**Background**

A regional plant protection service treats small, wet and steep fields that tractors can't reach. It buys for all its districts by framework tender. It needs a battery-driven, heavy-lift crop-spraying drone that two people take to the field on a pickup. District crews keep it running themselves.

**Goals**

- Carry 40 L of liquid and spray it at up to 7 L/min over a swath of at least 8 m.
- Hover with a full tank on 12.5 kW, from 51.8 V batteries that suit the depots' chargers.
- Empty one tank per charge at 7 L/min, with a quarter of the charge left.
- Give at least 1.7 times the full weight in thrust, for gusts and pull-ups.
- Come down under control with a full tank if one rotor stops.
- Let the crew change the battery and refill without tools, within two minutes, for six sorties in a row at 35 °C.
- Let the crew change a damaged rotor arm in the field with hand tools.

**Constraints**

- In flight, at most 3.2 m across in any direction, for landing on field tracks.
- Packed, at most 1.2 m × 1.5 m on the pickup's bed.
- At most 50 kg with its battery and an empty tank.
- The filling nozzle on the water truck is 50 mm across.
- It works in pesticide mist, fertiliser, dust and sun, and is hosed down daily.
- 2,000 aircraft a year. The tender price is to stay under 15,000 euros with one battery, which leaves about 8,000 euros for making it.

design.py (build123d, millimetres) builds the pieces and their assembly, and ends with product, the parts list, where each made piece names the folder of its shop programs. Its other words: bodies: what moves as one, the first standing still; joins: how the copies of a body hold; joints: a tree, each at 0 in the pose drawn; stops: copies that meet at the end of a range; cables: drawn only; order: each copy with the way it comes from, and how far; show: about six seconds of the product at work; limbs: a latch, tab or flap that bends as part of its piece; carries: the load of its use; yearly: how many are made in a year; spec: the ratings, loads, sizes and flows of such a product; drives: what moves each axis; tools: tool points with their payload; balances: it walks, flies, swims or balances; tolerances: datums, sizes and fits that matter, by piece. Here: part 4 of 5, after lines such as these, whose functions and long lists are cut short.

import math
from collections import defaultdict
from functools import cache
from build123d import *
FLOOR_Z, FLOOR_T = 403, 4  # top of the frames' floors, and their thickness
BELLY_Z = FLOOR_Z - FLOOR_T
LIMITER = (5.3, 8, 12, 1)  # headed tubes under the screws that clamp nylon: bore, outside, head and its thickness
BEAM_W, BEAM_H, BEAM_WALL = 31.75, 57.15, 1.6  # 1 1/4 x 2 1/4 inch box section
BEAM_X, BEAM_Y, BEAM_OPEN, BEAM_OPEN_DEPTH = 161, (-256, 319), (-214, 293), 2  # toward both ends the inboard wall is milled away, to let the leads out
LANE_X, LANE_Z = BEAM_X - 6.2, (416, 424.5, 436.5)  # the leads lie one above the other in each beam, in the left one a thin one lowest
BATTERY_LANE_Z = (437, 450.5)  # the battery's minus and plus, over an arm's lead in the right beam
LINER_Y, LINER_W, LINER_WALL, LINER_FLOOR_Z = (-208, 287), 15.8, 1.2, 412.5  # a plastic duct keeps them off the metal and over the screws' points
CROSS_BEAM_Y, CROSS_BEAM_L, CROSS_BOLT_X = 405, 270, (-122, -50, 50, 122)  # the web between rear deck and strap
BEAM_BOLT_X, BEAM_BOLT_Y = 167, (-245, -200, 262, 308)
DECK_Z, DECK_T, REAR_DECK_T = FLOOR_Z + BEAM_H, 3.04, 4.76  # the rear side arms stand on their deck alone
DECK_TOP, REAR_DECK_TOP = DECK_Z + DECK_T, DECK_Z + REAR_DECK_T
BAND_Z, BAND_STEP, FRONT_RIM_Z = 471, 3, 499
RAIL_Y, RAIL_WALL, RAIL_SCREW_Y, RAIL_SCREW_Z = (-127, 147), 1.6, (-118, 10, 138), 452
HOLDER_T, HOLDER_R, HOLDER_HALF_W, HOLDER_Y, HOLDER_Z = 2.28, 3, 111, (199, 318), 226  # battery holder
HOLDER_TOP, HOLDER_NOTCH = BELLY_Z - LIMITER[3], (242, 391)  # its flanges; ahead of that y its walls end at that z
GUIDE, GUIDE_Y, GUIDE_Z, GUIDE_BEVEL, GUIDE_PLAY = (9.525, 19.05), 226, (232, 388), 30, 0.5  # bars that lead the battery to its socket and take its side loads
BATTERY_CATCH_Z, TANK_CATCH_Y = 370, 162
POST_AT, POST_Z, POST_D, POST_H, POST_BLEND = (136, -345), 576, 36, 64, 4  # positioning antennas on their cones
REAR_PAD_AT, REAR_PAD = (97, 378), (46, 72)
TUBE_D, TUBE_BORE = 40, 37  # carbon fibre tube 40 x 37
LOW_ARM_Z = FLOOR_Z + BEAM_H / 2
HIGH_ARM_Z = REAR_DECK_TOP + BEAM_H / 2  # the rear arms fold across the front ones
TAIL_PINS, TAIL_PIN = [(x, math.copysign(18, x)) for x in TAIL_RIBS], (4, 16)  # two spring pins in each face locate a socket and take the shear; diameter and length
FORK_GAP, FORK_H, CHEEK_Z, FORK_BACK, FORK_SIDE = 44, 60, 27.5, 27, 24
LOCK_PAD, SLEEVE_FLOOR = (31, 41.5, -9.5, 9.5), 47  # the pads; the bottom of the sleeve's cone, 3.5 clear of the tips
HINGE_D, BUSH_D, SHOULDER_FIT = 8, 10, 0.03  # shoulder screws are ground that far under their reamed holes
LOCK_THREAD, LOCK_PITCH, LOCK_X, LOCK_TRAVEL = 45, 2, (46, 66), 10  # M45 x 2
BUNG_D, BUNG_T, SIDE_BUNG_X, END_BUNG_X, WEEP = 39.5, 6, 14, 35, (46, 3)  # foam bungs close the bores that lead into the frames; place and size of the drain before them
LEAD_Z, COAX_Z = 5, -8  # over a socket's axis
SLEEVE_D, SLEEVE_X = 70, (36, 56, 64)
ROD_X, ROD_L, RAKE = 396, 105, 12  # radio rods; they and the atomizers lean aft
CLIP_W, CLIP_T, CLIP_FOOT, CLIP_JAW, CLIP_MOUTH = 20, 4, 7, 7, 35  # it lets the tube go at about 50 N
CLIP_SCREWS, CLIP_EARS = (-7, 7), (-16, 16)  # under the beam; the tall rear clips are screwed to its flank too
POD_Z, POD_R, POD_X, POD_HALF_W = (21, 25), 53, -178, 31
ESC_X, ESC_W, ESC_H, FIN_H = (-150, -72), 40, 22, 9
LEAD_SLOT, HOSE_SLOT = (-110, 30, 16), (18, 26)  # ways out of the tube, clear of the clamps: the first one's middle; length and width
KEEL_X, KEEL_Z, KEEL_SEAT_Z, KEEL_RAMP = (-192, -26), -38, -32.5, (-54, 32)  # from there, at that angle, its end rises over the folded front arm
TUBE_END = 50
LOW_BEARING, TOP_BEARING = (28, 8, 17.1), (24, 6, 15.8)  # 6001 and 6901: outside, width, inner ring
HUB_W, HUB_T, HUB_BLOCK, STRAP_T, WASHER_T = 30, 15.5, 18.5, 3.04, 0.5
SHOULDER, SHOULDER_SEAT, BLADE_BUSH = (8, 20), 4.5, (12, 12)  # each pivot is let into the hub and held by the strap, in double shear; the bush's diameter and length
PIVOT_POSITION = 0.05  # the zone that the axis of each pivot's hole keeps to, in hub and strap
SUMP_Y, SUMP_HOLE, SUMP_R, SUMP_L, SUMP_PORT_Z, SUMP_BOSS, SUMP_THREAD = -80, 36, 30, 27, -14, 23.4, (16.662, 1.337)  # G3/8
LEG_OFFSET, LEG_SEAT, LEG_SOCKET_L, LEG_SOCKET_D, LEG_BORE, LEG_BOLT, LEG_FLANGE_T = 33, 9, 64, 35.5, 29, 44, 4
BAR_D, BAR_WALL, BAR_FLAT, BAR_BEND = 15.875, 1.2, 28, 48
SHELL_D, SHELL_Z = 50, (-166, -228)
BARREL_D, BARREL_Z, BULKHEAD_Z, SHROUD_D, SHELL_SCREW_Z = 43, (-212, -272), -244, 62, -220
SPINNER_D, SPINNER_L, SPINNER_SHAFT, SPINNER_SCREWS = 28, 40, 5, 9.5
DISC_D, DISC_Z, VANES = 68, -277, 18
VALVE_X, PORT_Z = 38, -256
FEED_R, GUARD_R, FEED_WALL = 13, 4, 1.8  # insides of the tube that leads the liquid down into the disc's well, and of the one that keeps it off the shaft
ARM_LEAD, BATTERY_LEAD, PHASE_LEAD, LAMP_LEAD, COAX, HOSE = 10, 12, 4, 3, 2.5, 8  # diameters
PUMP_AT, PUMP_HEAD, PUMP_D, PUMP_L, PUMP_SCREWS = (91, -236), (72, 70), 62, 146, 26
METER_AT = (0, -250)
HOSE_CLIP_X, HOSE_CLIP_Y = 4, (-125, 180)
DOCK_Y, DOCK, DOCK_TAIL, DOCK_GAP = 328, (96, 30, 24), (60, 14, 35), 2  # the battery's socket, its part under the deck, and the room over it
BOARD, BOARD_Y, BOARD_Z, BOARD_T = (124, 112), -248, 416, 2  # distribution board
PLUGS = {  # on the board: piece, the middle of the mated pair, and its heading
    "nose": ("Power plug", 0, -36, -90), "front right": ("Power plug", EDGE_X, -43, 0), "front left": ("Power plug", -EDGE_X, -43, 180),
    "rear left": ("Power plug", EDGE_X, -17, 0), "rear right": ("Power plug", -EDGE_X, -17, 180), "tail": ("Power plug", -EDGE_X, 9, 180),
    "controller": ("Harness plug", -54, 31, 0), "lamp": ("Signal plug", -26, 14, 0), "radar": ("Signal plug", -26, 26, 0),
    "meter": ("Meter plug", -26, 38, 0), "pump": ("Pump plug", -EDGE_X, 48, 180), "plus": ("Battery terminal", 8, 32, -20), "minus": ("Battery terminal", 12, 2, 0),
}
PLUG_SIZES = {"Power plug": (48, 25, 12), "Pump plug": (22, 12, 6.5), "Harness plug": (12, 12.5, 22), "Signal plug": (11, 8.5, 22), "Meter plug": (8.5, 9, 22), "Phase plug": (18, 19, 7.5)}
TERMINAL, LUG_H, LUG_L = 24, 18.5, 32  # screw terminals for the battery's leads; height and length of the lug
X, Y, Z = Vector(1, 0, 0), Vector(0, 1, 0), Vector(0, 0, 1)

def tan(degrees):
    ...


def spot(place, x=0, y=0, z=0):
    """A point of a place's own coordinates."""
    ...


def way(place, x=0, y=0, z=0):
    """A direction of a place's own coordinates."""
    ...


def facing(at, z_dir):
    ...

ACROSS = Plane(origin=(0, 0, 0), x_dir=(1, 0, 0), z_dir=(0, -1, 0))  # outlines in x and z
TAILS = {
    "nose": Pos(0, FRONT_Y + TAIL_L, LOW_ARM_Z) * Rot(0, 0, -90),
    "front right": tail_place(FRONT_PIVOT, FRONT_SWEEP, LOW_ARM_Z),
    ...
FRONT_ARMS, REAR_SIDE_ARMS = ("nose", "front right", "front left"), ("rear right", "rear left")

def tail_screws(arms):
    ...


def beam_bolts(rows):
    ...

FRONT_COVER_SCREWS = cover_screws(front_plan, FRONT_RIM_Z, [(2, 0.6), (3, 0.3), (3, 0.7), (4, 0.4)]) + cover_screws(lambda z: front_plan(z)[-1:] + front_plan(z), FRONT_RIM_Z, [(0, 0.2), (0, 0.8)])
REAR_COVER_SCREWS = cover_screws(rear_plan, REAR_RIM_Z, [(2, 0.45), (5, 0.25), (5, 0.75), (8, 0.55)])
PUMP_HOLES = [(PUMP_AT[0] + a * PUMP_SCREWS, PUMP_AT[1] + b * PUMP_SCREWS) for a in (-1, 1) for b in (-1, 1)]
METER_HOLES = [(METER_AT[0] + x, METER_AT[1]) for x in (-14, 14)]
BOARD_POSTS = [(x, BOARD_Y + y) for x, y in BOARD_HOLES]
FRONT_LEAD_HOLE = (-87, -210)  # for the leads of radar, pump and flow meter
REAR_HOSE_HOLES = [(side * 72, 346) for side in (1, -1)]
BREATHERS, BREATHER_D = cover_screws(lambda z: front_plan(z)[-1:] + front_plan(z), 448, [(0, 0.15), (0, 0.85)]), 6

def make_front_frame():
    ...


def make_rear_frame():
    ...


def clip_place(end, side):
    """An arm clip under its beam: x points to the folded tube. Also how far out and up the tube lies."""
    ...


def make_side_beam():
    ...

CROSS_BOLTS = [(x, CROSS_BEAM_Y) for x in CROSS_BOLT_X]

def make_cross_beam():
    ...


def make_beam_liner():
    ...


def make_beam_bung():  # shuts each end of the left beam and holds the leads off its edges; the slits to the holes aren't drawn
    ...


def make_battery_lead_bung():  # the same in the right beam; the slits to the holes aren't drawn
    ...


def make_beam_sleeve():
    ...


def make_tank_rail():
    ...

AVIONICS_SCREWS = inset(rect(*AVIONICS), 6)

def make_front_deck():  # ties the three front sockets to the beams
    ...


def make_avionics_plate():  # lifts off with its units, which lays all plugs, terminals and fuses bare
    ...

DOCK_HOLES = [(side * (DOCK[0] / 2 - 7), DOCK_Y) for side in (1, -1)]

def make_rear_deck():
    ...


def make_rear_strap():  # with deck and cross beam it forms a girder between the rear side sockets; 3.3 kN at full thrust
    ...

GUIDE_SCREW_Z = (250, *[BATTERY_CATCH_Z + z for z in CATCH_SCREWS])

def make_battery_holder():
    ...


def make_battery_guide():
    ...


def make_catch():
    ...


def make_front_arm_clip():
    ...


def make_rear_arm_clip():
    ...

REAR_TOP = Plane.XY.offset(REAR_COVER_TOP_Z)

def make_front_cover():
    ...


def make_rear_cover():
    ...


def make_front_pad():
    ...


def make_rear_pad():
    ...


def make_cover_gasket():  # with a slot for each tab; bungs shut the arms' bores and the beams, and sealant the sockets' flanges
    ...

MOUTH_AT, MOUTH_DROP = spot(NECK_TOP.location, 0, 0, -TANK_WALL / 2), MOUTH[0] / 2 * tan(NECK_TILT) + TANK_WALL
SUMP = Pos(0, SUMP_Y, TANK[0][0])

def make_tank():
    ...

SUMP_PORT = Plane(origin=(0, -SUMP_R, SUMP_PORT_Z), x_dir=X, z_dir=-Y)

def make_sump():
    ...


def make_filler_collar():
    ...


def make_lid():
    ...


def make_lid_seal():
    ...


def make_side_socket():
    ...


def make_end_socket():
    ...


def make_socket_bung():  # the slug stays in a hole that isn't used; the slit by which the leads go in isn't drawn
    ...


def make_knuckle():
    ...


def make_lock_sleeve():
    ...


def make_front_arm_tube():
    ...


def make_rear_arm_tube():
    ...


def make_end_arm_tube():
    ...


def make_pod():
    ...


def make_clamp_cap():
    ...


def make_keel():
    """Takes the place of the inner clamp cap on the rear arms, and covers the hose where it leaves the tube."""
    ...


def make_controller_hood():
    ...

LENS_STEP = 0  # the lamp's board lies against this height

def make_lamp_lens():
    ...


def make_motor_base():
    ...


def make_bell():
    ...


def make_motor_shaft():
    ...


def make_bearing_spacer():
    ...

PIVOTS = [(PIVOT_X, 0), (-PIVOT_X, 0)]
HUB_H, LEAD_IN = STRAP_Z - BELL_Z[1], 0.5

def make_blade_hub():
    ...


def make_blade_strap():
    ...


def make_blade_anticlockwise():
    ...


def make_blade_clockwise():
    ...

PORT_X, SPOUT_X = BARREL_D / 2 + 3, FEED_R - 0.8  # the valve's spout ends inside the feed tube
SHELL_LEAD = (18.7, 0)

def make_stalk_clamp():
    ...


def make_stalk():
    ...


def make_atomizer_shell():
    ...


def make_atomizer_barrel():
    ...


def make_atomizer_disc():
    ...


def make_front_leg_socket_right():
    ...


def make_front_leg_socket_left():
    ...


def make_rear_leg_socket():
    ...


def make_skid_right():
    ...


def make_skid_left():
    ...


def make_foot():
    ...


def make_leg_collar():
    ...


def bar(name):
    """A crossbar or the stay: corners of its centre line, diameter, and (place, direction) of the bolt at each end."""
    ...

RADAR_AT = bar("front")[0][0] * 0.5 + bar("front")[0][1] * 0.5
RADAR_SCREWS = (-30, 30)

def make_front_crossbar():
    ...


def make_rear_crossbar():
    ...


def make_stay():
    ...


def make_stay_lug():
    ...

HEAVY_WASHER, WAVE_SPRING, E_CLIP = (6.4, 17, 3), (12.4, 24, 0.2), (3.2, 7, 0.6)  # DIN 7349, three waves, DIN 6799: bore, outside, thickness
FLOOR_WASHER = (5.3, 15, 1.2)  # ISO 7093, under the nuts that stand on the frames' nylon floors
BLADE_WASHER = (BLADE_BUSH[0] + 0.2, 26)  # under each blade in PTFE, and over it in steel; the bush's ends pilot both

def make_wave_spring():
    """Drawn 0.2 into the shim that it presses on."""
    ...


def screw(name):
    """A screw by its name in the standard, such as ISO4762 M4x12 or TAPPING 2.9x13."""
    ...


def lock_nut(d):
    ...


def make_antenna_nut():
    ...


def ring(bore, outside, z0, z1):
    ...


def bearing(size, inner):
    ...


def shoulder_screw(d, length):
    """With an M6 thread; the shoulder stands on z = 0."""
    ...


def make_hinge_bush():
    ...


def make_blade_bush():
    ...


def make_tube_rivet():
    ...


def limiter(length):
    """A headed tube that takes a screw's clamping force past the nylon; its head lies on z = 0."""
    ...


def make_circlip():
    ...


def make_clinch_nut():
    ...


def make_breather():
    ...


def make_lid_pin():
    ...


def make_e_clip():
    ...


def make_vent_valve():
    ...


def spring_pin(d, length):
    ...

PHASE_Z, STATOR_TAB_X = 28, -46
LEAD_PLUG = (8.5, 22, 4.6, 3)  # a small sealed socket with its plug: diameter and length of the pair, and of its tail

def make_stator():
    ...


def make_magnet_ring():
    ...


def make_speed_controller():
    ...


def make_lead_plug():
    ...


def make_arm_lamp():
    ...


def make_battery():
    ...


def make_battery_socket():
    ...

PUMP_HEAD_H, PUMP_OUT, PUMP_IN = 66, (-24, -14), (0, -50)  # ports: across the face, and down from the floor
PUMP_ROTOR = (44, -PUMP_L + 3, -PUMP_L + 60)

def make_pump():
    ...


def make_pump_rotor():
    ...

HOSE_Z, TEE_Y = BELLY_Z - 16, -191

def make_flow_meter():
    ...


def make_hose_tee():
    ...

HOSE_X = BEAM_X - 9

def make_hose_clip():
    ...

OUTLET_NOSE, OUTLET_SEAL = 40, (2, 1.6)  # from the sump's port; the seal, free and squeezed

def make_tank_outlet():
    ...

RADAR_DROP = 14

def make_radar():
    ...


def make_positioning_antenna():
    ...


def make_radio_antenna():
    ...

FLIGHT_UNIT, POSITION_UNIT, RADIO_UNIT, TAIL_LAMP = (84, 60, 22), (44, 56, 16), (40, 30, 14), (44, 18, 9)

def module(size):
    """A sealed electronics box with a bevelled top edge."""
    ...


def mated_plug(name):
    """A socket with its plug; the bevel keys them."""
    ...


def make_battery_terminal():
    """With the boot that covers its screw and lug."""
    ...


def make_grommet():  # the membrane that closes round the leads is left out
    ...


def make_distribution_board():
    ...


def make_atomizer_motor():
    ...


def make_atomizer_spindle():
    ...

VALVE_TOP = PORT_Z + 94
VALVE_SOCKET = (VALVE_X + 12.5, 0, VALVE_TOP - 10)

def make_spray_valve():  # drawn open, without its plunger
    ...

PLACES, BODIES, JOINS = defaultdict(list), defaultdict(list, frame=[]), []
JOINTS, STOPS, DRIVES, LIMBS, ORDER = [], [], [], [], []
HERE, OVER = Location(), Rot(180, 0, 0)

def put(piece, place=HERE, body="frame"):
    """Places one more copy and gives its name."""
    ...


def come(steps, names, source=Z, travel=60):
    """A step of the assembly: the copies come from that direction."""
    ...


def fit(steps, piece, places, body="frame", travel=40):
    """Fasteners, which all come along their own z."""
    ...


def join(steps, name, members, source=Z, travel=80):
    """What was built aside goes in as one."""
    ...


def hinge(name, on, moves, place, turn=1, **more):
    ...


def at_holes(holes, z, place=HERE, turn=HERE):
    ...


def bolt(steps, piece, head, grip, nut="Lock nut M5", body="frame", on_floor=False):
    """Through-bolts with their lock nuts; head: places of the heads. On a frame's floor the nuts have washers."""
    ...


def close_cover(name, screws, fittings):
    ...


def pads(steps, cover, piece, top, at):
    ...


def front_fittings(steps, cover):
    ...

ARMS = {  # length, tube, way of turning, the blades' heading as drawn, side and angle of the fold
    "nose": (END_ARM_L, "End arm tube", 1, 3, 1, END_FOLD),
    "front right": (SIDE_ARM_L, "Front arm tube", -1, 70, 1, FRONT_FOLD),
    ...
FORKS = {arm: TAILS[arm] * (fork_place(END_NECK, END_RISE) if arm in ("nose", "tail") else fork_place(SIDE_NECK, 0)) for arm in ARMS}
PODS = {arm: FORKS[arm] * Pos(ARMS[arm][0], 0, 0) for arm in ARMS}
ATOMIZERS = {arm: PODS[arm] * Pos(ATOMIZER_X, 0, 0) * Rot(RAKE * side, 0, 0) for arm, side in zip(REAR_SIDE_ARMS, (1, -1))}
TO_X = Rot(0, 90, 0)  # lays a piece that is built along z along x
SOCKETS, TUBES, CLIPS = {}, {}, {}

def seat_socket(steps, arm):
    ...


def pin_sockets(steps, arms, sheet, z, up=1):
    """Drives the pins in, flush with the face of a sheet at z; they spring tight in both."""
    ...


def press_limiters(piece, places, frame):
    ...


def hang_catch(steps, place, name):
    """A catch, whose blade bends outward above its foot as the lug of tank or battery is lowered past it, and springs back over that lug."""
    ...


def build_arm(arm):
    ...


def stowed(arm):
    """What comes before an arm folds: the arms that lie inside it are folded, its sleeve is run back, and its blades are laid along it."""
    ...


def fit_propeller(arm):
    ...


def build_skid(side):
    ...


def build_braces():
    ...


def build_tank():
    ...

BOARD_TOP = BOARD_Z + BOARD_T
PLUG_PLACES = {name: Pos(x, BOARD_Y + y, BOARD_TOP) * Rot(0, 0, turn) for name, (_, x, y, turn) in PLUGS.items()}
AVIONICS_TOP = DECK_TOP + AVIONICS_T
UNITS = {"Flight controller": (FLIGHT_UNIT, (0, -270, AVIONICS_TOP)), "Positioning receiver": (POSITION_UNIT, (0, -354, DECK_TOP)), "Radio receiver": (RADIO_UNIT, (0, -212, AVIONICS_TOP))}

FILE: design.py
INLINE_PLUGS = {  # between the body's harness and the three rear arms' leads: each stands on its edge, and heads for its arm
    "tail": Pos(-96, 330, LANE_Z[1]), "rear right": Pos(60, CROSS_BEAM_Y - BEAM_W / 2 - 6, 503), "rear left": Pos(-60, CROSS_BEAM_Y - BEAM_W / 2 - 6, 491) * Rot(0, 0, 180)}
TAIL_LAMP_AT = Pos(0, 345, BELLY_Z) * OVER


def build_board():
    steps = []
    board = come(steps, put("Distribution board", Pos(0, BOARD_Y, BOARD_Z)))
    JOINS.extend([plug, board, "solder"] for plug in come(steps, [put(PLUGS[name][0], place) for name, place in PLUG_PLACES.items()]))
    join(ORDER, "board", steps, Z, 100)
    fit(ORDER, "Board screw", at_holes(BOARD_POSTS, BOARD_TOP))


def build_beam(side):
    steps = []
    beam = come(steps, put("Side beam", Pos(side * BEAM_X, 0, LOW_ARM_Z) * Rot(0, 90 - 90 * side, 0)))
    come(steps, put("Beam liner", Pos(side * LANE_X, 0, FLOOR_Z + BEAM_WALL)), Y, 560)
    for y, onward in zip(LINER_Y, (-1, 1)):
        place = Pos(side * BEAM_X, y + onward * BUNG_T / 2, LOW_ARM_Z) * Rot(0, 0, 90 - 90 * side) * ACROSS.location * Pos(0, 0, -BUNG_T / 2)
        JOINS.append([come(steps, put("Battery lead bung" if side > 0 else "Beam bung", place), Y * onward), beam, "press"])
    join(ORDER, "right beam" if side > 0 else "left beam", steps, Y, 110)


def fit_inline_plug(steps, arm, holder, source):
    place = INLINE_PLUGS[arm] * Rot(90, 0, 0) * Pos(0, 0, -PLUG_SIZES["Power plug"][2] / 2)
    JOINS.append([come(steps, put("Inline plug", place), source, 30), holder, "glue"])  # on an adhesive holder


def build_rear_girder():
    steps = []
    come(steps, put("Rear deck", Pos(0, 0, DECK_Z)))
    for arm in REAR_SIDE_ARMS:
        seat_socket(steps, arm)
    pin_sockets(steps, REAR_SIDE_ARMS, "Rear deck-1", DECK_Z, -1)
    fit(steps, "Frame screw", at_holes(tail_screws(REAR_SIDE_ARMS), DECK_Z, turn=OVER))
    web = come(steps, put("Cross beam", Pos(0, CROSS_BEAM_Y, HIGH_ARM_Z) * Rot(0, 0, -90)))
    fit(steps, "Beam sleeve", at_holes(CROSS_BOLTS, REAR_DECK_TOP), travel=70)
    for arm in REAR_SIDE_ARMS:
        fit_inline_plug(steps, arm, web, -Y)
    top = REAR_DECK_TOP + BEAM_H + REAR_DECK_T
    come(steps, put("Rear strap", Pos(0, 0, top - REAR_DECK_T)))
    pin_sockets(steps, REAR_SIDE_ARMS, "Rear strap-1", top)
    fit(steps, "Frame screw", at_holes(tail_screws(REAR_SIDE_ARMS), top))
    bolt(steps, "Cross beam bolt", at_holes(CROSS_BOLTS, top), top - DECK_Z)
    come(steps, put("Battery socket"))
    fit(steps, "Unit screw", at_holes(DOCK_HOLES, DECK_Z, turn=OVER))
    join(ORDER, "rear girder", steps, Z, 110)


def build_holder():
    steps = []
    come(steps, put("Battery holder"))
    for side in (1, -1):
        turn, wall = Rot(0, 0, 90 - 90 * side), side * (HOLDER_HALF_W + HOLDER_T)
        come(steps, put("Battery guide", Pos(side * (HOLDER_HALF_W - GUIDE[0] / 2), GUIDE_Y, 0) * turn), -X * side, 20)
        fit(steps, "Beam screw", [facing((wall, GUIDE_Y, z), X * side) for z in GUIDE_SCREW_Z[:1 if side > 0 else 3]])  # the catch's screws hold the rest
    hang_catch(steps, Pos(HOLDER_HALF_W + HOLDER_T, GUIDE_Y, BATTERY_CATCH_Z), "battery catch")
    join(ORDER, "battery holder", steps, -Y, 140)
    bolt(ORDER, "Rear beam bolt", at_holes(beam_bolts(BEAM_BOLT_Y[2:]), HOLDER_TOP - HOLDER_T, turn=OVER), REAR_DECK_TOP - HOLDER_TOP + HOLDER_T)


def build_body():
    front, under = come(ORDER, put("Front frame")), BELLY_Z - LIMITER[3]
    for side in (1, -1):
        build_beam(side)
    rear = come(ORDER, put("Rear frame"), -Z, 130)
    fit(ORDER, "Beam sleeve", at_holes(beam_bolts(BEAM_BOLT_Y), FLOOR_Z), travel=130)
    for frame, arm, rows, leads in ((front, "nose", BEAM_BOLT_Y[:2], [FRONT_LEAD_HOLE]), (rear, "tail", BEAM_BOLT_Y[2:], REAR_HOSE_HOLES)):
        press_limiters("Short limiter", at_holes(tail_screws([arm]) + beam_bolts(rows), BELLY_Z, turn=OVER), frame)
        JOINS.extend([fit(ORDER, "Grommet", [at], travel=15), frame, "snap"] for at in at_holes(leads, FLOOR_Z))
    JOINS.extend([vent, front, "snap"] for vent in fit(ORDER, "Breather", BREATHERS, travel=15))
    pump = come(ORDER, [put("Pump", Pos(*PUMP_AT, BELLY_Z)), put("Pump rotor", Pos(*PUMP_AT, BELLY_Z), "pump")], -Z, 20)
    hinge("pump", "frame", "pump", Pos(*PUMP_AT, BELLY_Z + PUMP_ROTOR[1]))
    DRIVES.append({"joint": "pump", "by": pump, "rated": 0.35, "peak": 0.6, "speed": 3600 * 6, "brake": False})
    meter = come(ORDER, put("Flow meter", Pos(*METER_AT, BELLY_Z)), -Z, 20)
    JOINS.append([come(ORDER, put("Hose tee", Pos(METER_AT[0], TEE_Y, HOSE_Z)), Y, 25), meter, "press"])  # its collet grips the meter's stem
    fit(ORDER, "Unit screw", at_holes(PUMP_HOLES + METER_HOLES, FLOOR_Z))
    build_board()
    for arm in (*FRONT_ARMS, "tail"):
        seat_socket(ORDER, arm)
    fit(ORDER, "Frame screw", at_holes(tail_screws(["nose", "tail"]), under, turn=OVER))
    JOINS.append([fit(ORDER, "Status lamp", [TAIL_LAMP_AT]), rear, "glue"])
    fit_inline_plug(ORDER, "tail", rear, Z)
    for side in (1, -1):
        build_skid(side)
    build_braces()
    steps = []
    deck = come(steps, put("Front deck", Pos(0, 0, DECK_Z)))
    JOINS.extend([nut, deck, "press"] for nut in fit(steps, "Clinch nut", at_holes(AVIONICS_SCREWS, DECK_Z, turn=OVER), travel=10))
    join(ORDER, "front deck", steps, Z, 60)
    pin_sockets(ORDER, FRONT_ARMS, deck, DECK_TOP)
    fit(ORDER, "Frame screw", at_holes(tail_screws(FRONT_ARMS), DECK_TOP))
    bolt(ORDER, "Front beam bolt", at_holes(beam_bolts(BEAM_BOLT_Y[:2]), under, turn=OVER), DECK_TOP - under)
    build_rear_girder()
    pin_sockets(ORDER, ["tail"], "Rear deck-1", REAR_DECK_TOP)
    fit(ORDER, "Frame screw", at_holes(tail_screws(["tail"]), REAR_DECK_TOP))
    build_holder()
    for side, hand in ((1, "right"), (-1, "left")):
        turn, x = Rot(0, 0, 90 - 90 * side), side * (BEAM_X + BEAM_W / 2)
        come(ORDER, put("Tank rail", Pos(x, sum(RAIL_Y) / 2, DECK_Z) * turn))
        fit(ORDER, "Beam screw", [facing((x + side * RAIL_WALL, y, RAIL_SCREW_Z), X * side) for y in RAIL_SCREW_Y])
        hang_catch(ORDER, Pos(x, TANK_CATCH_Y, LOW_ARM_Z) * turn, f"{hand} tank catch")
        for end in ("front", "rear"):
            place = clip_place(end, side)[0]
            CLIPS[f"{end} {hand}"] = come(ORDER, put(f"{end.title()} arm clip", place), way(place, 1, 0, 0), 40)
            fit(ORDER, "Clip screw", [place * Pos(x, 0, -CLIP_FOOT) * OVER for x in CLIP_SCREWS])
            if end == "rear":
                fit(ORDER, "Clip screw", [place * Pos(BEAM_W / 2 + CLIP_FOOT, y, BEAM_H / 2) * TO_X for y in CLIP_EARS])
        places = [Pos(side * BEAM_X, y, FLOOR_Z) * turn for y in HOSE_CLIP_Y]
        come(ORDER, [put("Hose clip", place) for place in places], -Z, 20)
        fit(ORDER, "Beam screw", [place * Pos(HOSE_CLIP_X, 0, -2) * OVER for place in places])


def build_avionics():
    """After all leads are plugged in below it."""
    steps = []
    tray = come(steps, put("Avionics plate", Pos(0, 0, DECK_TOP)))
    for name, (_, at) in UNITS.items():  # on adhesive foam pads
        on_tray = at[2] > DECK_TOP
        JOINS.append([come(steps if on_tray else ORDER, put(name, Pos(at))), tray if on_tray else "Front deck-1", "glue"])
    join(ORDER, "avionics", steps)
    fit(ORDER, "Plate screw", at_holes(AVIONICS_SCREWS, AVIONICS_TOP))


build_body()
for arm in ARMS:
    build_arm(arm)
build_avionics()
JOINS.append([come(ORDER, put("Cover gasket", Pos(0, 0, FRONT_RIM_Z))), "Front frame-1", "glue"])
close_cover("Front cover", FRONT_COVER_SCREWS, front_fittings)
close_cover("Rear cover", REAR_COVER_SCREWS, lambda steps, cover: pads(steps, cover, "Rear pad", REAR_TOP, REAR_PAD_AT))
build_tank()
JOINS.append([come(ORDER, put("Battery"), Z, 360), "Battery holder-1", "rests"])  # on its guides, latched down by the battery catch
for arm in ARMS:
    fit_propeller(arm)


# ---------------------------------------------------------------- leads and hoses

CABLES = []
TURN_Y = -250  # where the leads turn out of the beams toward the board


def lead(d, corners, arm=None, finish="black rubber"):
    """A lead or hose from corner to corner, bent at over three diameters. Past its arm's hinge it moves with that arm."""
    corners = [Vector(p) for p in corners]
    through = [(corners[0], corners[1] - corners[0])]
    for before, corner, after in zip(corners, corners[1:], corners[2:]):
        coming, going = (corner - before).normalized(), (after - corner).normalized()
        half = coming.get_angle(going) / 2
        run = max(3.1 * d * tan(half), min(0.4 * (corner - before).length, 0.4 * (after - corner).length, 25) * (half < 20))
        middle = [(corner + (going - coming).normalized() * run * tan(half / 2), coming + going)] * (half > 30)
        through += [(corner - coming * run, coming), *middle, (corner + going * run, going)]
    through.append((corners[-1], corners[-1] - corners[-2]))
    body = lambda p: arm if arm and (p - spot(FORKS[arm])).dot(way(FORKS[arm], 1, 0, 0)) > 0 else "frame"
    CABLES.append({"d": d, "finish": finish, "through": [[body(p), p, along.normalized()] for p, along in through]})


def spots(place, *points):
    return [spot(place, *p) for p in points]


def plugged(name, run):
    """Where a lead leaves its plug, and its first corner."""
    piece = PLUGS[name][0]
    if piece in ("Harness plug", "Signal plug", "Meter plug"):
        return spots(PLUG_PLACES[name], *[(0, 0, PLUG_SIZES[piece][2] + z) for z in (0, run)])
    x, z = (PLUG_SIZES[piece][0] / 2, PLUG_SIZES[piece][2] / 2) if piece in PLUG_SIZES else (LUG_L, LUG_H)
    return spots(PLUG_PLACES[name], (x, 0, z), (x + run, 0, z))


def inline(arm, end, run=0):
    """A point in line with an inline plug, beyond its inboard (-1) or outboard (1) end."""
    return spot(INLINE_PLUGS[arm], end * (PLUG_SIZES["Power plug"][0] / 2 + run))


def past_hinge(arm, z):
    """Along the socket, and beside the hinge bolt on the side that the arm folds to, so that folding slackens it."""
    side, mouth = ARMS[arm][4], (spot(FORKS[arm]) - spot(TAILS[arm])).length + 18
    return spots(FORKS[arm], (-mouth, 0, z), (-42, 0, z), (0, 12.5 * side, z), (34, 0, z))


def handed(side, *points):
    return [(side * x, y, z) for x, y, z in points]


def wire_harness():
    """From the board to the three inline plugs. The rear side arms' leads cross over, which gives their bends room."""
    z = LANE_Z[1]
    lead(ARM_LEAD, [*plugged("tail", 9), (-113, TURN_Y, z), (-LANE_X, TURN_Y, z), (-LANE_X, inline("tail", -1).Y, z), inline("tail", -1)])
    for arm, side, z, below in (("rear left", 1, LANE_Z[1], 0), ("rear right", -1, LANE_Z[2], 3)):
        top = inline(arm, -1).Z
        out = handed(side, (113, TURN_Y - 8, z - below), (LANE_X, TURN_Y - 8, z), (LANE_X, 365, z), (90, 365, z), (90, 367, top), (10, 367, top))
        lead(ARM_LEAD, [*plugged(arm, 9), *out, inline(arm, -1, 10), inline(arm, -1)])


def wire_arm(arm):
    pod, side, slot, floor = PODS[arm], -1 if "left" in arm else 1, LEAD_SLOT[0], POD_Z[1]
    if arm in FRONT_ARMS:
        start = plugged(arm, 8)
    elif arm == "tail":
        start = [inline(arm, 1), (0, inline(arm, 1).Y, LANE_Z[1] - 2)]
    else:
        start = [inline(arm, 1), inline(arm, 1, 9), spot(TAILS[arm], -55, 0, LEAD_Z + 0.5)]
    lead(ARM_LEAD, [*start, *past_hinge(arm, LEAD_Z), *spots(pod, (slot - 14, 0, LEAD_Z), (slot - 2, 0, floor))], arm)
    for y in (-4.4, 0, 4.4):
        lead(PHASE_LEAD, spots(pod, (ESC_X[1] + PLUG_SIZES["Phase plug"][0] / 2, y, PHASE_Z), (STATOR_TAB_X, y, PHASE_Z)), arm)
    lead(2.5, spots(pod, (slot + 12, 0, floor), (slot + 12, 0, 0), (TUBE_END + LENS_STEP - 7 - LEAD_PLUG[1], 0, 0)), arm)
    if arm in ATOMIZERS:
        head, crown = ATOMIZERS[arm], SHELL_Z[0]
        for d, y, (x, _, z) in ((3.5, 1, (*SHELL_LEAD, crown)), (2.5, -1, VALVE_SOCKET)):
            down = spots(head, (VALVE_X + 1, 7 * y, -7), (VALVE_X + 1, 7 * y, KEEL_Z - 14), (x, 0, z + LEAD_PLUG[1] + 14), (x, 0, z + LEAD_PLUG[1]))
            lead(d, [*spots(pod, (slot + 8, 4 * y, floor), (slot + 8, 4 * y, -7)), *down], arm)
        lead(3.5, spots(head, (*SHELL_LEAD, crown - LEAD_PLUG[3]), (*SHELL_LEAD, BULKHEAD_Z + SPINNER_L + 5), (SPINNER_D / 2, 0, BULKHEAD_Z + SPINNER_L - 1)), arm)
        hole_x, hole_y = REAR_HOSE_HOLES[0]
        under = handed(side, (21, TEE_Y, HOSE_Z), (HOSE_X, TEE_Y, HOSE_Z), (HOSE_X, 250, HOSE_Z), (140, 318, 355), (hole_x, hole_y, 355), (hole_x, hole_y, HIGH_ARM_Z - LEAD_Z))
        lead(HOSE, [*under, *past_hinge(arm, -LEAD_Z), *spots(head, (VALVE_X, 0, -LEAD_Z), (VALVE_X, 0, VALVE_TOP))], arm, "white rubber")
    if ARMS[arm][1] == "Front arm tube":
        size, (_, y, z) = UNITS["Radio receiver"]
        start = handed(side, (size[0] / 2, y, z + 7), (90, y, z + 7), (95, -281, z + 7), (95, -281, LOW_ARM_Z + COAX_Z - 2))
        lead(COAX, [*start, *past_hinge(arm, COAX_Z), *spots(FORKS[arm], (ROD_X, 0, COAX_Z + 1), (ROD_X, 0, 3 - TUBE_BORE / 2))], arm)


def wire_body():
    (flight, (_, flight_y, _)), (fix, (_, fix_y, _)), (radio, (_, radio_y, _)) = UNITS.values()
    z, (hole_x, hole_y), over = AVIONICS_TOP + 7, FRONT_LEAD_HOLE, plugged("lamp", 11)[1].Z
    for pole, lane, run, y, finish in (("plus", BATTERY_LANE_Z[1], 8, TURN_Y, "red rubber"), ("minus", BATTERY_LANE_Z[0], 6, TURN_Y - 8, "black rubber")):  # together in one beam, so that their fields cancel at the compass
        lead(BATTERY_LEAD, [*plugged(pole, run), (90, y, lane), (LANE_X, y, lane), (LANE_X, DOCK_Y, lane), (DOCK_TAIL[0] / 2, DOCK_Y, lane)], finish=finish)
    for side in (1, -1):
        lead(3, handed(side, (*POST_AT, POST_Z - 13), (*POST_AT, z + 4), (40, fix_y - 6, z), (fix[0] / 2, fix_y - 6, z)))
    lead(5, [*plugged("controller", 36), (-30, flight_y + flight[1] / 2, z + 4)])
    lead(4, [(0, fix_y + fix[1] / 2, z), (0, flight_y - flight[1] / 2, z)])
    lead(4, [(0, radio_y - radio[1] / 2, z), (0, flight_y + flight[1] / 2, z)])
    lamp, (x, y), low = spot(TAIL_LAMP_AT, -TAIL_LAMP[0] / 2, 0, 5), REAR_HOSE_HOLES[1], LANE_Z[0]
    lead(LAMP_LEAD, [*plugged("lamp", 11), (-102, -229, over), (-102, -229, low), (-LANE_X, -232, low), (-LANE_X, y + 7, low), (x + 3, y + 7, low), (x + 3, y + 7, BELLY_Z - 13), (lamp.X - 14, lamp.Y, lamp.Z - 2), lamp])
    lead(5, [*plugged("pump", 16), (hole_x - 2, hole_y - 3, 362), (PUMP_AT[0] - 70, hole_y - 2, 320), (PUMP_AT[0] - PUMP_D / 2, PUMP_AT[1], 320)])
    lead(3, [*plugged("meter", 11), (hole_x + 6, hole_y, over), (hole_x + 6, hole_y, HOSE_Z - 3), (METER_AT[0] - 40, METER_AT[1], HOSE_Z), (METER_AT[0] - 20, METER_AT[1], HOSE_Z)])
    stay = [Vector(p) + Vector(0, 9, 4) for p in bar("stay")[0]]
    lead(3.5, [*plugged("radar", 11), (hole_x, hole_y - 15, over), (hole_x, hole_y - 5, FLOOR_Z), (hole_x, hole_y - 7, 350), stay[1] * 0.8 + stay[0] * 0.2, stay[1] * 0.2 + stay[0] * 0.8,
               RADAR_AT + Vector(-100, 16, -RADAR_DROP), RADAR_AT + Vector(-55, 16, -RADAR_DROP)])
    outlet, inlet = spot(SUMP * SUMP_PORT.location, 0, 0, OUTLET_NOSE), Vector(PUMP_AT[0] - PUMP_HEAD[0] / 2 - 14, PUMP_AT[1] + PUMP_IN[0], BELLY_Z + PUMP_IN[1])
    lead(12, [outlet, outlet - Y * 55, inlet - X * 60, inlet], finish="white rubber")
    x, y = PUMP_AT[0] + PUMP_OUT[0] + 4, PUMP_AT[1] - PUMP_HEAD[1] / 2 - 14
    lead(10, [(x, y, HOSE_Z), (x, y - 33, HOSE_Z), (METER_AT[0], y - 33, HOSE_Z), (METER_AT[0], METER_AT[1] - 35, HOSE_Z)])


def flow(start, end, bar, bore):
    return {"of": "water", "bar": bar, "in": start, "out": end, "bore": bore}


FLOWS = [  # hoses join one to the next: tank, pump, flow meter and tee, valve and disc
    flow(MOUTH_AT - Z * 20, spot(SUMP * SUMP_PORT.location, 0, 0, OUTLET_NOSE - 2), 0, 8),
    flow(spot(Pos(*PUMP_AT, BELLY_Z), -PUMP_HEAD[0] / 2 - 12, *PUMP_IN), spot(Pos(*PUMP_AT, BELLY_Z), PUMP_OUT[0] + 4, -PUMP_HEAD[1] / 2 - 12, PUMP_OUT[1] - 2), 3.5, 6),
    flow((METER_AT[0], METER_AT[1] - 33, HOSE_Z), (19, TEE_Y, HOSE_Z), 3.5, 6),
    *[flow(spot(at, VALVE_X, 0, VALVE_TOP - 2), spot(at, FEED_R - 4, 0, DISC_Z), 3.5, 4) for at in ATOMIZERS.values()],
]
wire_body()
wire_harness()
for arm in ARMS:
    wire_arm(arm)


# ---------------------------------------------------------------- the product

SCREWS = {  # those in metal threads go in with medium threadlocker, as do the pivot bolts
    "Frame screw": "ISO7380 M5x16", "Leg screw": "ISO7380 M5x20", "Front beam bolt": "ISO4762 M5x75", "Rear beam bolt": "ISO4762 M5x80",
    "Leg bolt": "ISO4762 M5x45", "Collar bolt": "ISO4762 M5x20", "Stay bolt": "ISO4762 M5x25", "Clamp screw": "ISO4762 M5x25",
    "Keel screw": "ISO4762 M5x45", "Stalk clamp bolt": "ISO4762 M5x35", "Motor screw": "ISO4762 M4x12", "Hub screw": "ISO4762 M4x40",
    "Stalk bolt": "ISO4762 M4x40", "Radar screw": "ISO4762 M4x25", "Unit screw": "ISO7380 M4x10", "Cover screw": "ISO7380 M3x8",
    "Atomizer screw": "ISO7380 M3x8", "Beam screw": "TAPPING 3.5x9.5", "Board screw": "TAPPING 2.9x9.5", "Hood screw": "TAPPING 2.9x13",
    "Shell screw": "ISO7380 M3x8", "Plate screw": "ISO7380 M3x8", "Cross beam bolt": "ISO4762 M5x75", "Clip screw": "TAPPING 3.5x13",
}


def copies(piece, shape=None):
    shape = shape or screw(SCREWS[piece])
    return [place * shape for place in PLACES[piece]]


if __name__ == "__main__":
    assembly = Compound(children=[
        *copies("Front frame", make_front_frame()),  # Front frame
        *copies("Rear frame", make_rear_frame()),  # Rear frame
        *copies("Side beam", make_side_beam()),  # Side beam
        *copies("Cross beam", make_cross_beam()),  # Cross beam
        *copies("Beam liner", make_beam_liner()),  # Beam liner
        *copies("Beam bung", make_beam_bung()),  # Beam bung
        *copies("Battery lead bung", make_battery_lead_bung()),  # Battery lead bung
        *copies("Beam sleeve", make_beam_sleeve()),  # Beam sleeve
        *copies("Tank rail", make_tank_rail()),  # Tank rail
        *copies("Front deck", make_front_deck()),  # Front deck
        *copies("Avionics plate", make_avionics_plate()),  # Avionics plate
        *copies("Rear deck", make_rear_deck()),  # Rear deck
        *copies("Rear strap", make_rear_strap()),  # Rear strap
        *copies("Battery holder", make_battery_holder()),  # Battery holder
        *copies("Battery guide", make_battery_guide()),  # Battery guide
        *copies("Catch", make_catch()),  # Catch
        *copies("Front arm clip", make_front_arm_clip()),  # Front arm clip
        *copies("Rear arm clip", make_rear_arm_clip()),  # Rear arm clip
        *copies("Front cover", make_front_cover()),  # Front cover
        *copies("Rear cover", make_rear_cover()),  # Rear cover
        *copies("Front pad", make_front_pad()),  # Front pad
        *copies("Rear pad", make_rear_pad()),  # Rear pad
        *copies("Cover gasket", make_cover_gasket()),  # Cover gasket
        *copies("Tank", make_tank()),  # Tank
        *copies("Sump", make_sump()),  # Sump
        *copies("Filler collar", make_filler_collar()),  # Filler collar
        *copies("Lid", make_lid()),  # Lid
        *copies("Lid seal", make_lid_seal()),  # Lid seal
        *copies("Side socket", make_side_socket()),  # Side socket
        *copies("End socket", make_end_socket()),  # End socket
        *copies("Socket bung", make_socket_bung()),  # Socket bung
        *copies("Knuckle", make_knuckle()),  # Knuckle
        *copies("Lock sleeve", make_lock_sleeve()),  # Lock sleeve
        *copies("Pod", make_pod()),  # Pod
        *copies("Clamp cap", make_clamp_cap()),  # Clamp cap
        *copies("Keel", make_keel()),  # Keel
        *copies("Controller hood", make_controller_hood()),  # Controller hood
        *copies("Lamp lens", make_lamp_lens()),  # Lamp lens
        *copies("Motor base", make_motor_base()),  # Motor base
        *copies("Bell", make_bell()),  # Bell
        *copies("Motor shaft", make_motor_shaft()),  # Motor shaft
        *copies("Bearing spacer", make_bearing_spacer()),  # Bearing spacer
        *copies("Blade hub", make_blade_hub()),  # Blade hub
        *copies("Blade strap", make_blade_strap()),  # Blade strap
        *copies("Blade anticlockwise", make_blade_anticlockwise()),  # Blade anticlockwise
        *copies("Blade clockwise", make_blade_clockwise()),  # Blade clockwise
        *copies("Stalk clamp", make_stalk_clamp()),  # Stalk clamp
        *copies("Stalk", make_stalk()),  # Stalk
        *copies("Atomizer shell", make_atomizer_shell()),  # Atomizer shell
        *copies("Atomizer barrel", make_atomizer_barrel()),  # Atomizer barrel
        *copies("Atomizer disc", make_atomizer_disc()),  # Atomizer disc
        *copies("Front leg socket right", make_front_leg_socket_right()),  # Front leg socket right
        *copies("Front leg socket left", make_front_leg_socket_left()),  # Front leg socket left
        *copies("Rear leg socket", make_rear_leg_socket()),  # Rear leg socket
        *copies("Skid right", make_skid_right()),  # Skid right
        *copies("Skid left", make_skid_left()),  # Skid left
        *copies("Foot", make_foot()),  # Foot
        *copies("Leg collar", make_leg_collar()),  # Leg collar
        *copies("Front crossbar", make_front_crossbar()),  # Front crossbar
        *copies("Rear crossbar", make_rear_crossbar()),  # Rear crossbar
        *copies("Stay", make_stay()),  # Stay

        *copies("Stay lug", make_stay_lug()),  # Stay lug
        *copies("Distribution board", make_distribution_board()),  # Distribution board
        *copies("Lock nut M4", lock_nut(4)),  # Lock nut M4
        *copies("Lock nut M5", lock_nut(5)),  # Lock nut M5
        *copies("Lock nut M6", lock_nut(6)),  # Lock nut M6
        *copies("Antenna nut", make_antenna_nut()),  # Antenna nut
        *copies("Insert", ring(3, 4, -4, 0)),  # Insert
        *copies("Lid pin", make_lid_pin()),  # Lid pin
        *copies("Stalk pin", spring_pin(4, 45)),  # Stalk pin
        *copies("Socket pin", spring_pin(*TAIL_PIN)),  # Socket pin
        *copies("Tube rivet", make_tube_rivet()),  # Tube rivet
        *copies("Clinch nut", make_clinch_nut()),  # Clinch nut
        *copies("Short limiter", limiter(FLOOR_T)),  # Short limiter
        *copies("Long limiter", limiter(FLOOR_T + LEG_FLANGE_T)),  # Long limiter
        *copies("Upper bearing outer ring", bearing(TOP_BEARING, False)),  # Upper bearing outer ring
        *copies("Upper bearing inner ring", bearing(TOP_BEARING, True)),  # Upper bearing inner ring
        *copies("Lower bearing outer ring", bearing(LOW_BEARING, False)),  # Lower bearing outer ring
        *copies("Lower bearing inner ring", bearing(LOW_BEARING, True)),  # Lower bearing inner ring
        *copies("Circlip", make_circlip()),  # Circlip
        *copies("Hinge bolt", shoulder_screw(HINGE_D, FORK_H)),  # Hinge bolt
        *copies("Hinge washer", ring(*HEAVY_WASHER[:2], 0, HEAVY_WASHER[2])),  # Hinge washer
        *copies("Floor washer", ring(*FLOOR_WASHER[:2], 0, FLOOR_WASHER[2])),  # Floor washer
        *copies("Wave spring", make_wave_spring()),  # Wave spring
        *copies("E-clip", make_e_clip()),  # E-clip
        *copies("Vent valve", make_vent_valve()),  # Vent valve
        *copies("Outlet seal", ring(17, 22, 0, OUTLET_SEAL[0])),  # Outlet seal
        *copies("Pivot bolt", shoulder_screw(*SHOULDER)),  # Pivot bolt
        *copies("Blade washer", ring(*BLADE_WASHER, 0, WASHER_T)),  # Blade washer
        *copies("Blade shim", ring(*BLADE_WASHER, 0, WASHER_T)),  # Blade shim
        *copies("Blade bush", make_blade_bush()),  # Blade bush
        *copies("Hinge bush", make_hinge_bush()),  # Hinge bush
        *copies("Front arm tube", make_front_arm_tube()),  # Front arm tube
        *copies("Rear arm tube", make_rear_arm_tube()),  # Rear arm tube
        *copies("End arm tube", make_end_arm_tube()),  # End arm tube
        *copies("Stator", make_stator()),  # Stator
        *copies("Magnet ring", make_magnet_ring()),  # Magnet ring
        *copies("Speed controller", make_speed_controller()),  # Speed controller
        *copies("Arm lamp", make_arm_lamp()),  # Arm lamp
        *copies("Battery", make_battery()),  # Battery
        *copies("Battery socket", make_battery_socket()),  # Battery socket
        *copies("Pump", make_pump()),  # Pump
        *copies("Pump rotor", make_pump_rotor()),  # Pump rotor
        *copies("Flow meter", make_flow_meter()),  # Flow meter
        *copies("Hose tee", make_hose_tee()),  # Hose tee
        *copies("Hose clip", make_hose_clip()),  # Hose clip
        *copies("Tank outlet", make_tank_outlet()),  # Tank outlet
        *copies("Ground radar", make_radar()),  # Ground radar
        *copies("Positioning antenna", make_positioning_antenna()),  # Positioning antenna
        *copies("Radio antenna", make_radio_antenna()),  # Radio antenna
        *copies("Flight controller", module(FLIGHT_UNIT)),  # Flight controller
        *copies("Positioning receiver", module(POSITION_UNIT)),  # Positioning receiver
        *copies("Radio receiver", module(RADIO_UNIT)),  # Radio receiver
        *copies("Status lamp", module(TAIL_LAMP)),  # Status lamp
        *copies("Power plug", mated_plug("Power plug")),  # Power plug
        *copies("Pump plug", mated_plug("Pump plug")),  # Pump plug
        *copies("Harness plug", mated_plug("Harness plug")),  # Harness plug
        *copies("Signal plug", mated_plug("Signal plug")),  # Signal plug
        *copies("Meter plug", mated_plug("Meter plug")),  # Meter plug
        *copies("Inline plug", mated_plug("Power plug")),  # Inline plug
        *copies("Phase plug", mated_plug("Phase plug")),  # Phase plug
        *copies("Lead plug", make_lead_plug()),  # Lead plug
        *copies("Battery terminal", make_battery_terminal()),  # Battery terminal
        *copies("Grommet", make_grommet()),  # Grommet
        *copies("Breather", make_breather()),  # Breather
        *copies("Atomizer motor", make_atomizer_motor()),  # Atomizer motor
        *copies("Atomizer spindle", make_atomizer_spindle()),  # Atomizer spindle
        *copies("Spray valve", make_spray_valve()),  # Spray valve
        *copies("Frame screw"),  # Frame screw
        *copies("Leg screw"),  # Leg screw
        *copies("Front beam bolt"),  # Front beam bolt
        *copies("Rear beam bolt"),  # Rear beam bolt
        *copies("Leg bolt"),  # Leg bolt
        *copies("Collar bolt"),  # Collar bolt
        *copies("Stay bolt"),  # Stay bolt
        *copies("Clamp screw"),  # Clamp screw
        *copies("Keel screw"),  # Keel screw
        *copies("Stalk clamp bolt"),  # Stalk clamp bolt
        *copies("Motor screw"),  # Motor screw
        *copies("Hub screw"),  # Hub screw
        *copies("Stalk bolt"),  # Stalk bolt
        *copies("Radar screw"),  # Radar screw
        *copies("Unit screw"),  # Unit screw
        *copies("Cover screw"),  # Cover screw
        *copies("Atomizer screw"),  # Atomizer screw
        *copies("Beam screw"),  # Beam screw
        *copies("Board screw"),  # Board screw
        *copies("Hood screw"),  # Hood screw
        *copies("Shell screw"),  # Shell screw
        *copies("Plate screw"),  # Plate screw
        *copies("Cross beam bolt"),  # Cross beam bolt
        *copies("Clip screw"),  # Clip screw
    ])

BLACK, ORANGE, BLADE_GREY, CARBON = "#151517 plastic", "#f5861f plastic", "#4a4a54 plastic", "#17171a plastic"
ANODISED, PAINTED, DARK_STEEL = "#161618 paint", "#161618 paint", "blackened steel"
FULL_THRUST = 264  # newtons a rotor
CLIP_HARDNESS = "72 Shore D"
MOTOR_KIT = "frameless outrunner motor 96 x 26, 100 rpm/V, 14S, 7.8 N m, 12 N m peak, varnished, class H"
PUMP_NAME = "brushless motor with driver and diaphragm pump head, 14S 180 W, 8 L/min, 0.35 MPa, IP67"
ARM_PLUG = "AS150U sealed anti-spark connector, 75 A, 150 A peak, with signal pins"
SPINNER_NAME = "sealed brushless motor 28 x 40 with driver, 14S 60 W, 15000 rpm, IP67"


def made(name, material, finish, **more):
    return {name: {"folder": name.lower().replace(" ", "_"), "material": material, "finish": finish, **more}}


def unit(name, material, finish, grams, **more):
    return {"bought": name, "material": material, "finish": finish, "grams": grams, **more}


def thread(male, d, pitch, start, end):
    return {"male": male, "d": d, "pitch": pitch, "from": start, "to": end}


def tapped(places, d, pitch, z0, z1):
    return [thread(False, d, pitch, (x, y, z0), (x, y, z1)) for x, y in places]


def pivot_fits(z, seat):
    """Both pivot bolts pass the strap into the hub at once: the hub's seats are bored in one set-up, and the strap's holes reamed through one jig."""
    return {"general": "ISO 2768-mK", "datums": [seat], "features": [{"at": (x, y, z), "d": SHOULDER[0], "size": "H7", "position": PIVOT_POSITION} for x, y in PIVOTS]}


STOWED = {name: value for arm in ARMS for name, value in stowed(arm).items() if not name.endswith("fold")}
FOLDS = [{f"{arm} fold": ARMS[arm][5] for arm in ARMS if (arm in REAR_SIDE_ARMS) == first} for first in (True, False)]  # the rear side arms go in first


def running(rotors, spray):
    return {**{f"{arm} rotor": 360 * rotors for arm in ARMS}, **{name: 360 * spray for name in ("pump", "rear right disc", "rear left disc")}}


product = {
    "name": "Six-rotor crop-spraying drone, 40 L",
    "yearly": 2000,
    "pieces": {
        **made("Front frame", "PA6-GF30", BLACK),
        **made("Rear frame", "PA6-GF30", BLACK),
        **made("Side beam", "aluminium 6063-T6", ANODISED),
        **made("Cross beam", "aluminium 6063-T6", ANODISED),
        **made("Beam liner", "PP", BLACK),
        **made("Beam bung", "rubber EPDM", "black rubber"),
        **made("Battery lead bung", "rubber EPDM", "black rubber"),
        **made("Beam sleeve", "aluminium 6061-T6", "aluminium"),
        **made("Tank rail", "aluminium 6063-T6", ANODISED),
        **made("Front deck", "aluminium 6061-T6", ANODISED),
        **made("Avionics plate", "aluminium 6061-T6", ANODISED),
        **made("Rear deck", "aluminium 6061-T6", ANODISED),
        **made("Rear strap", "aluminium 6061-T6", ANODISED),
        **made("Battery holder", "aluminium 5052-H32", ANODISED),
        **made("Battery guide", "acetal (POM)", BLACK),
        **made("Catch", "acetal (POM)", BLACK),
        **made("Front arm clip", "TPU", BLACK, hardness=CLIP_HARDNESS),
        **made("Rear arm clip", "TPU", BLACK, hardness=CLIP_HARDNESS),
        **made("Front cover", "ASA", ORANGE),
        **made("Rear cover", "ASA", ORANGE),
        **made("Front pad", "rubber EPDM", "#3c3c42 rubber"),
        **made("Rear pad", "rubber EPDM", "#3c3c42 rubber"),
        **made("Cover gasket", "foam", "black rubber"),
        **made("Tank", "HDPE", "white plastic"),
        **made("Sump", "HDPE", "white plastic", threads=[thread(False, *SUMP_THREAD, SUMP_PORT.origin, SUMP_PORT.origin + Y * 14)]),
        **made("Filler collar", "HDPE", BLACK),
        **made("Lid", "PP", "#2a2a2e plastic"),
        **made("Lid seal", "foam", "black rubber"),
        **made("Side socket", "aluminium A380", PAINTED),
        **made("End socket", "aluminium A380", PAINTED),
        **made("Socket bung", "foam", "black rubber"),
        **made("Knuckle", "aluminium A380", PAINTED, threads=[thread(True, LOCK_THREAD, LOCK_PITCH, (LOCK_X[0] + LOCK_PITCH, 0, 0), (LOCK_X[1], 0, 0))]),
        **made("Lock sleeve", "aluminium 6061-T6", ANODISED, threads=[thread(False, LOCK_THREAD, LOCK_PITCH, (0, 0, SLEEVE_FLOOR), (0, 0, SLEEVE_X[2]))]),
        **made("Pod", "aluminium A380", PAINTED),
        **made("Clamp cap", "aluminium A380", PAINTED),
        **made("Keel", "PA6-GF30", BLACK),
        **made("Controller hood", "PC-ABS V0", BLACK),
        **made("Lamp lens", "PC", "clear"),
        **made("Motor base", "aluminium A380", PAINTED),
        **made("Bell", "aluminium A380", PAINTED),
        **made("Motor shaft", "stainless steel 303", "stainless steel"),
        **made("Bearing spacer", "aluminium 6061-T6", "aluminium"),
        **made("Blade hub", "aluminium 6061-T6", ANODISED),
        **made("Blade strap", "aluminium 6061-T6", ANODISED),
        **made("Blade anticlockwise", "PA6-GF30", BLADE_GREY),
        **made("Blade clockwise", "PA6-GF30", BLADE_GREY),
        **made("Stalk clamp", "PA6-GF30", BLACK),
        **made("Stalk", "aluminium 6063-T6", ANODISED),
        **made("Atomizer shell", "PA6-GF30", BLACK),
        **made("Atomizer barrel", "PA6-GF30", BLACK),
        **made("Atomizer disc", "acetal (POM)", BLACK),
        **made("Front leg socket right", "PA6-GF30", BLACK),
        **made("Front leg socket left", "PA6-GF30", BLACK),
        **made("Rear leg socket", "PA6-GF30", BLACK),
        **made("Skid right", "aluminium 6063-T6", PAINTED),
        **made("Skid left", "aluminium 6063-T6", PAINTED),
        **made("Foot", "rubber EPDM", "#f08a24 rubber"),
        **made("Leg collar", "aluminium 6063-T6", ANODISED),
        **made("Front crossbar", "aluminium 6063-T6", PAINTED),
        **made("Rear crossbar", "aluminium 6063-T6", PAINTED),
        **made("Stay", "aluminium 6063-T6", PAINTED),
        **made("Stay lug", "aluminium 5052-H32", ANODISED),
        **made("Distribution board", "FR4", "green"),
        "Lock nut M4": {"bought": "ISO10511 M4"},
        "Lock nut M5": {"bought": "ISO7040 M5", "finish": DARK_STEEL},
        "Lock nut M6": {"bought": "ISO7040 M6", "finish": DARK_STEEL},
        "Antenna nut": {"bought": "ISO4035 M12"},
        "Insert": {"bought": "INSERT M3x4"},
        "Lid pin": unit("headed pin 4 x 77 with a groove for an E-clip", "stainless steel 304", "stainless steel", 7.9),
        "Stalk pin": unit("slotted spring pin ISO 8752 4 x 45, heavy duty", "stainless spring steel 301", "stainless steel", 2.7),
        "Socket pin": unit("slotted spring pin ISO 8752 4 x 16, heavy duty", "stainless spring steel 301", "stainless steel", 0.9),
        "Tube rivet": unit("sealed blind rivet 4 x 10, dome, stainless, grip 4.5 to 6.5, set wet with sealant", "stainless steel 304", DARK_STEEL, 1.5, set=True),
        "Clinch nut": {"bought": "CLINCH M3", "material": "stainless steel 304"},
        "Short limiter": unit("headed compression limiter for M5, 8 x 4, head 12 x 1", "stainless steel 303", "stainless steel", 1.6),
        "Long limiter": unit("headed compression limiter for M5, 8 x 8, head 12 x 1", "stainless steel 303", "stainless steel", 2.5),
        "Upper bearing outer ring": {"bought": "BEARING 6901"},
        "Upper bearing inner ring": {"bought": "BEARING 6901"},
        "Lower bearing outer ring": {"bought": "BEARING 6001"},
        "Lower bearing inner ring": {"bought": "BEARING 6001"},
        "Circlip": unit("shaft circlip DIN 471 12 x 1, stainless, groove 11.5 x 1.1", "stainless spring steel 301", "stainless steel", 0.5, flexible=True),
        "Hinge bolt": unit("shoulder screw 8 x 60, M6, ISO 7379, stainless A4-70", "stainless steel 316", DARK_STEEL, 30.7, threads=[thread(True, 6, 1, (0, 0, -2.6), (0, 0, -11))]),
        "Hinge washer": unit("heavy washer DIN 7349 6.4 x 17 x 3", "stainless steel 316", DARK_STEEL, 4.6),
        "Floor washer": unit("large washer ISO 7093 5.3 x 15 x 1.2", "stainless steel 304", "stainless steel", 1.5),
        "Wave spring": unit("wave spring 12.4 x 24 x 0.2, three waves, 1.3 high when free, 100 N/mm", "stainless spring steel 301", "stainless steel", 0.5, flexible=True),
        "E-clip": {"bought": "DIN6799 3.2", "material": "stainless spring steel 301"},
        "Vent valve": unit("umbrella valve 14 mm, lets air in at 3 mbar", "rubber FKM", "black rubber", 0.3),
        "Outlet seal": unit("flat seal 17 x 22 x 2 for G3/8", "rubber FKM", "black rubber", 0.6),
        "Pivot bolt": unit("shoulder screw 8 x 20, M6, ISO 7379, stainless A4-70", "stainless steel 316", "stainless steel", 15.1, threads=[thread(True, 6, 1, (0, 0, -2.6), (0, 0, -11))]),
        "Blade washer": unit("PTFE washer 12.2 x 26 x 0.5", "PTFE", "white plastic", 0.5),
        "Blade shim": unit("shim ring 12.2 x 26 x 0.5", "stainless spring steel 301", "stainless steel", 1.6),
        "Blade bush": unit("sintered bronze bush 8 x 12 x 12", "sintered bronze", "bronze", 5),
        "Hinge bush": unit("flanged composite bush 8 x 10 x 5.5, flange 15", "mild steel strip with sintered bronze and PTFE lining", "tin-plated steel", 1.9),
        "Front arm tube": unit("carbon fibre tube 40 x 37 x 645 with a glass inner ply, drilled, with lead slot and antenna hole", "carbon fibre", CARBON, 185),
        "Rear arm tube": unit("carbon fibre tube 40 x 37 x 645 with a glass inner ply, drilled, with lead and hose slots", "carbon fibre", CARBON, 181),
        "End arm tube": unit("carbon fibre tube 40 x 37 x 451 with a glass inner ply, drilled, with lead slot", "carbon fibre", CARBON, 126),
        "Stator": unit(MOTOR_KIT, "electrical steel and copper", "copper", 610),
        "Magnet ring": unit(MOTOR_KIT, "steel and NdFeB", "steel", 240),
        "Speed controller": unit("field-oriented speed controller 14S, 80 A, 150 A peak, potted, IP67, with a phase socket and outputs for lamp, valve and atomizer", "aluminium", "dark grey paint", 130),
        "Arm lamp": unit("LED position lamp module 12 V 1 W", "aluminium", "white plastic", 8),
        "Battery": unit("smart lithium polymer battery 14S 51.8 V 30 Ah 25 C in a hard case with guide grooves, with protection, fuse, thermistor and power switch", "PC-ABS", "#55555c plastic", 10000),
        "Battery socket": unit("anti-spark blind-mate battery socket 80 V, 400 A, 800 A for 30 s, two contacts a pole that float 1.5 mm each way", "PA6-GF30 V0", BLACK, 210, threads=tapped(DOCK_HOLES, 4, 0.7, REAR_DECK_TOP, REAR_DECK_TOP + 12)),
        "Pump": unit(PUMP_NAME, "PP", BLACK, 560, threads=tapped([(x - PUMP_AT[0], y - PUMP_AT[1]) for x, y in PUMP_HOLES], 4, 0.7, 0, -9)),
        "Pump rotor": unit(PUMP_NAME, "steel", BLACK, 138),
        "Flow meter": unit("turbine flow meter 1 to 20 L/min, 12 V, pulse output", "acetal (POM)", BLACK, 60, threads=tapped([(x - METER_AT[0], y - METER_AT[1]) for x, y in METER_HOLES], 4, 0.7, 0, -9)),
        "Hose tee": unit("push-in tee, 10 mm to two 8 mm tubes, 10 bar", "acetal (POM)", BLACK, 14),
        "Hose clip": unit("nylon stand-off clip for 8 mm hose", "PA6", BLACK, 3),
        "Tank outlet": unit("tank outlet G3/8 with strainer and self-closing quick coupling for 12 mm hose", "PP", BLACK, 20, threads=[thread(True, *SUMP_THREAD, (0, 0, 0), (0, 0, -11))]),
        "Ground radar": unit("terrain-following radar 24 GHz, 12 V 3 W, IP67, with tube saddle", "PC", BLACK, 140, threads=tapped([(x, 0) for x in RADAR_SCREWS], 4, 0.7, -BAR_D / 2, -21)),
        "Positioning antenna": unit("helical RTK antenna, three satellite systems, M12 stud", "PC", BLACK, 35, threads=[thread(True, 12, 1.75, (0, 0, 0), (0, 0, -13))]),
        "Radio antenna": unit("rod antenna 2.4 GHz with swivel and 8 mm stem", "ABS", BLACK, 15),
        "Flight controller": unit("agricultural flight controller with inertial sensors and barometer, 12 V 4 W", "aluminium", "dark grey paint", 130),
        "Positioning receiver": unit("dual-antenna RTK receiver with compass, 5 V 1.5 W", "aluminium", "dark grey paint", 55),
        "Radio receiver": unit("control and telemetry receiver 2.4 GHz, 5 V 1.5 W", "ABS", BLACK, 25),
        "Status lamp": unit("LED status lamp 12 V 1 W, IP67", "PC", "white plastic", 12),
        "Power plug": unit(ARM_PLUG + ", right-angle board socket with its keyed plug", "PA6", BLACK, 30),
        "Inline plug": unit(ARM_PLUG + ", cable socket with its keyed plug", "PA6", BLACK, 30),
        "Phase plug": unit("keyed three-pole motor plug with 6 mm contacts, 80 A, 150 A peak", "PA6", BLACK, 12),
        "Lead plug": unit("sealed 8 mm socket with its keyed plug, four poles, 60 V 4 A", "PA6", BLACK, 3),
        "Pump plug": unit("XT30 (2+2) right-angle board socket with its keyed plug, 15 A and two signal pins", "PA6", "yellow plastic", 3),
        "Harness plug": unit("JST JWPF sealed 8-way top-entry socket with its latching plug", "PA6", "white plastic", 3),
        "Signal plug": unit("JST JWPF sealed 4-way top-entry socket with its latching plug", "PA6", "white plastic", 1.6),  # radar and status lamp: the same pin-out and fuse, so either fits either
        "Meter plug": unit("JST JWPF sealed 3-way top-entry socket with its latching plug", "PA6", "white plastic", 1.3),
        "Battery terminal": unit("M10 board terminal 500 A, 1000 A for 30 s, with screw, crimped lug for 50 mm2 and insulating boot", "brass", "black rubber", 80),
        "Grommet": unit("membrane grommet for a 25 mm hole in a 4 mm wall", "rubber EPDM", "black rubber", 1.6),
        "Breather": unit("snap-in membrane vent for a 6 mm hole, IP67; it gives the barometer the outside pressure", "PA6", BLACK, 0.5),
        "Atomizer motor": unit(SPINNER_NAME, "aluminium", "aluminium", 85, threads=tapped([(0, SPINNER_SCREWS), (0, -SPINNER_SCREWS)], 3, 0.5, BULKHEAD_Z, BULKHEAD_Z + 6)),
        "Atomizer spindle": unit(SPINNER_NAME, "stainless steel 304", "stainless steel", 11, threads=tapped([(0, 0)], 3, 0.5, DISC_Z - 1, DISC_Z + 6)),
        "Spray valve": unit("solenoid shut-off valve 2/2, 12 V 3 W, closed at rest, 8 mm push-in inlet, swivelling M10 x 1 spout", "PP", BLACK, 55, threads=[thread(True, 10, 1, (17, 0, PORT_Z), (PORT_X, 0, PORT_Z))]),
        **{name: {"bought": size, "material": "stainless steel 304", "finish": DARK_STEEL} for name, size in SCREWS.items()},
    },
    "bodies": BODIES,
    "joins": JOINS,
    "joints": JOINTS,
    "stops": STOPS,
    "limbs": LIMBS,
    "tolerances": {"Blade hub": pivot_fits(HUB_T - SHOULDER_SEAT / 2, (0, 12, HUB_H)), "Blade strap": pivot_fits(STRAP_T / 2, (0, 12, 0))},
    # A rotor lifts 136 N at 2950 rpm and 6.1 N m, a sixth of the loaded 83 kg, and 264 N at 4100 rpm and 12 N m.
    # A disc takes 4 L/min at 7400 rpm, and 1.2 L/min at 15000 rpm.
    "drives": DRIVES,
    "tools": [{"on": "Tank-1", "at": [0, 10, 340], "payload_kg": 40}],
    "balances": True,
    "carries": [{"on": ["Tank-1"], "newtons": 400}],
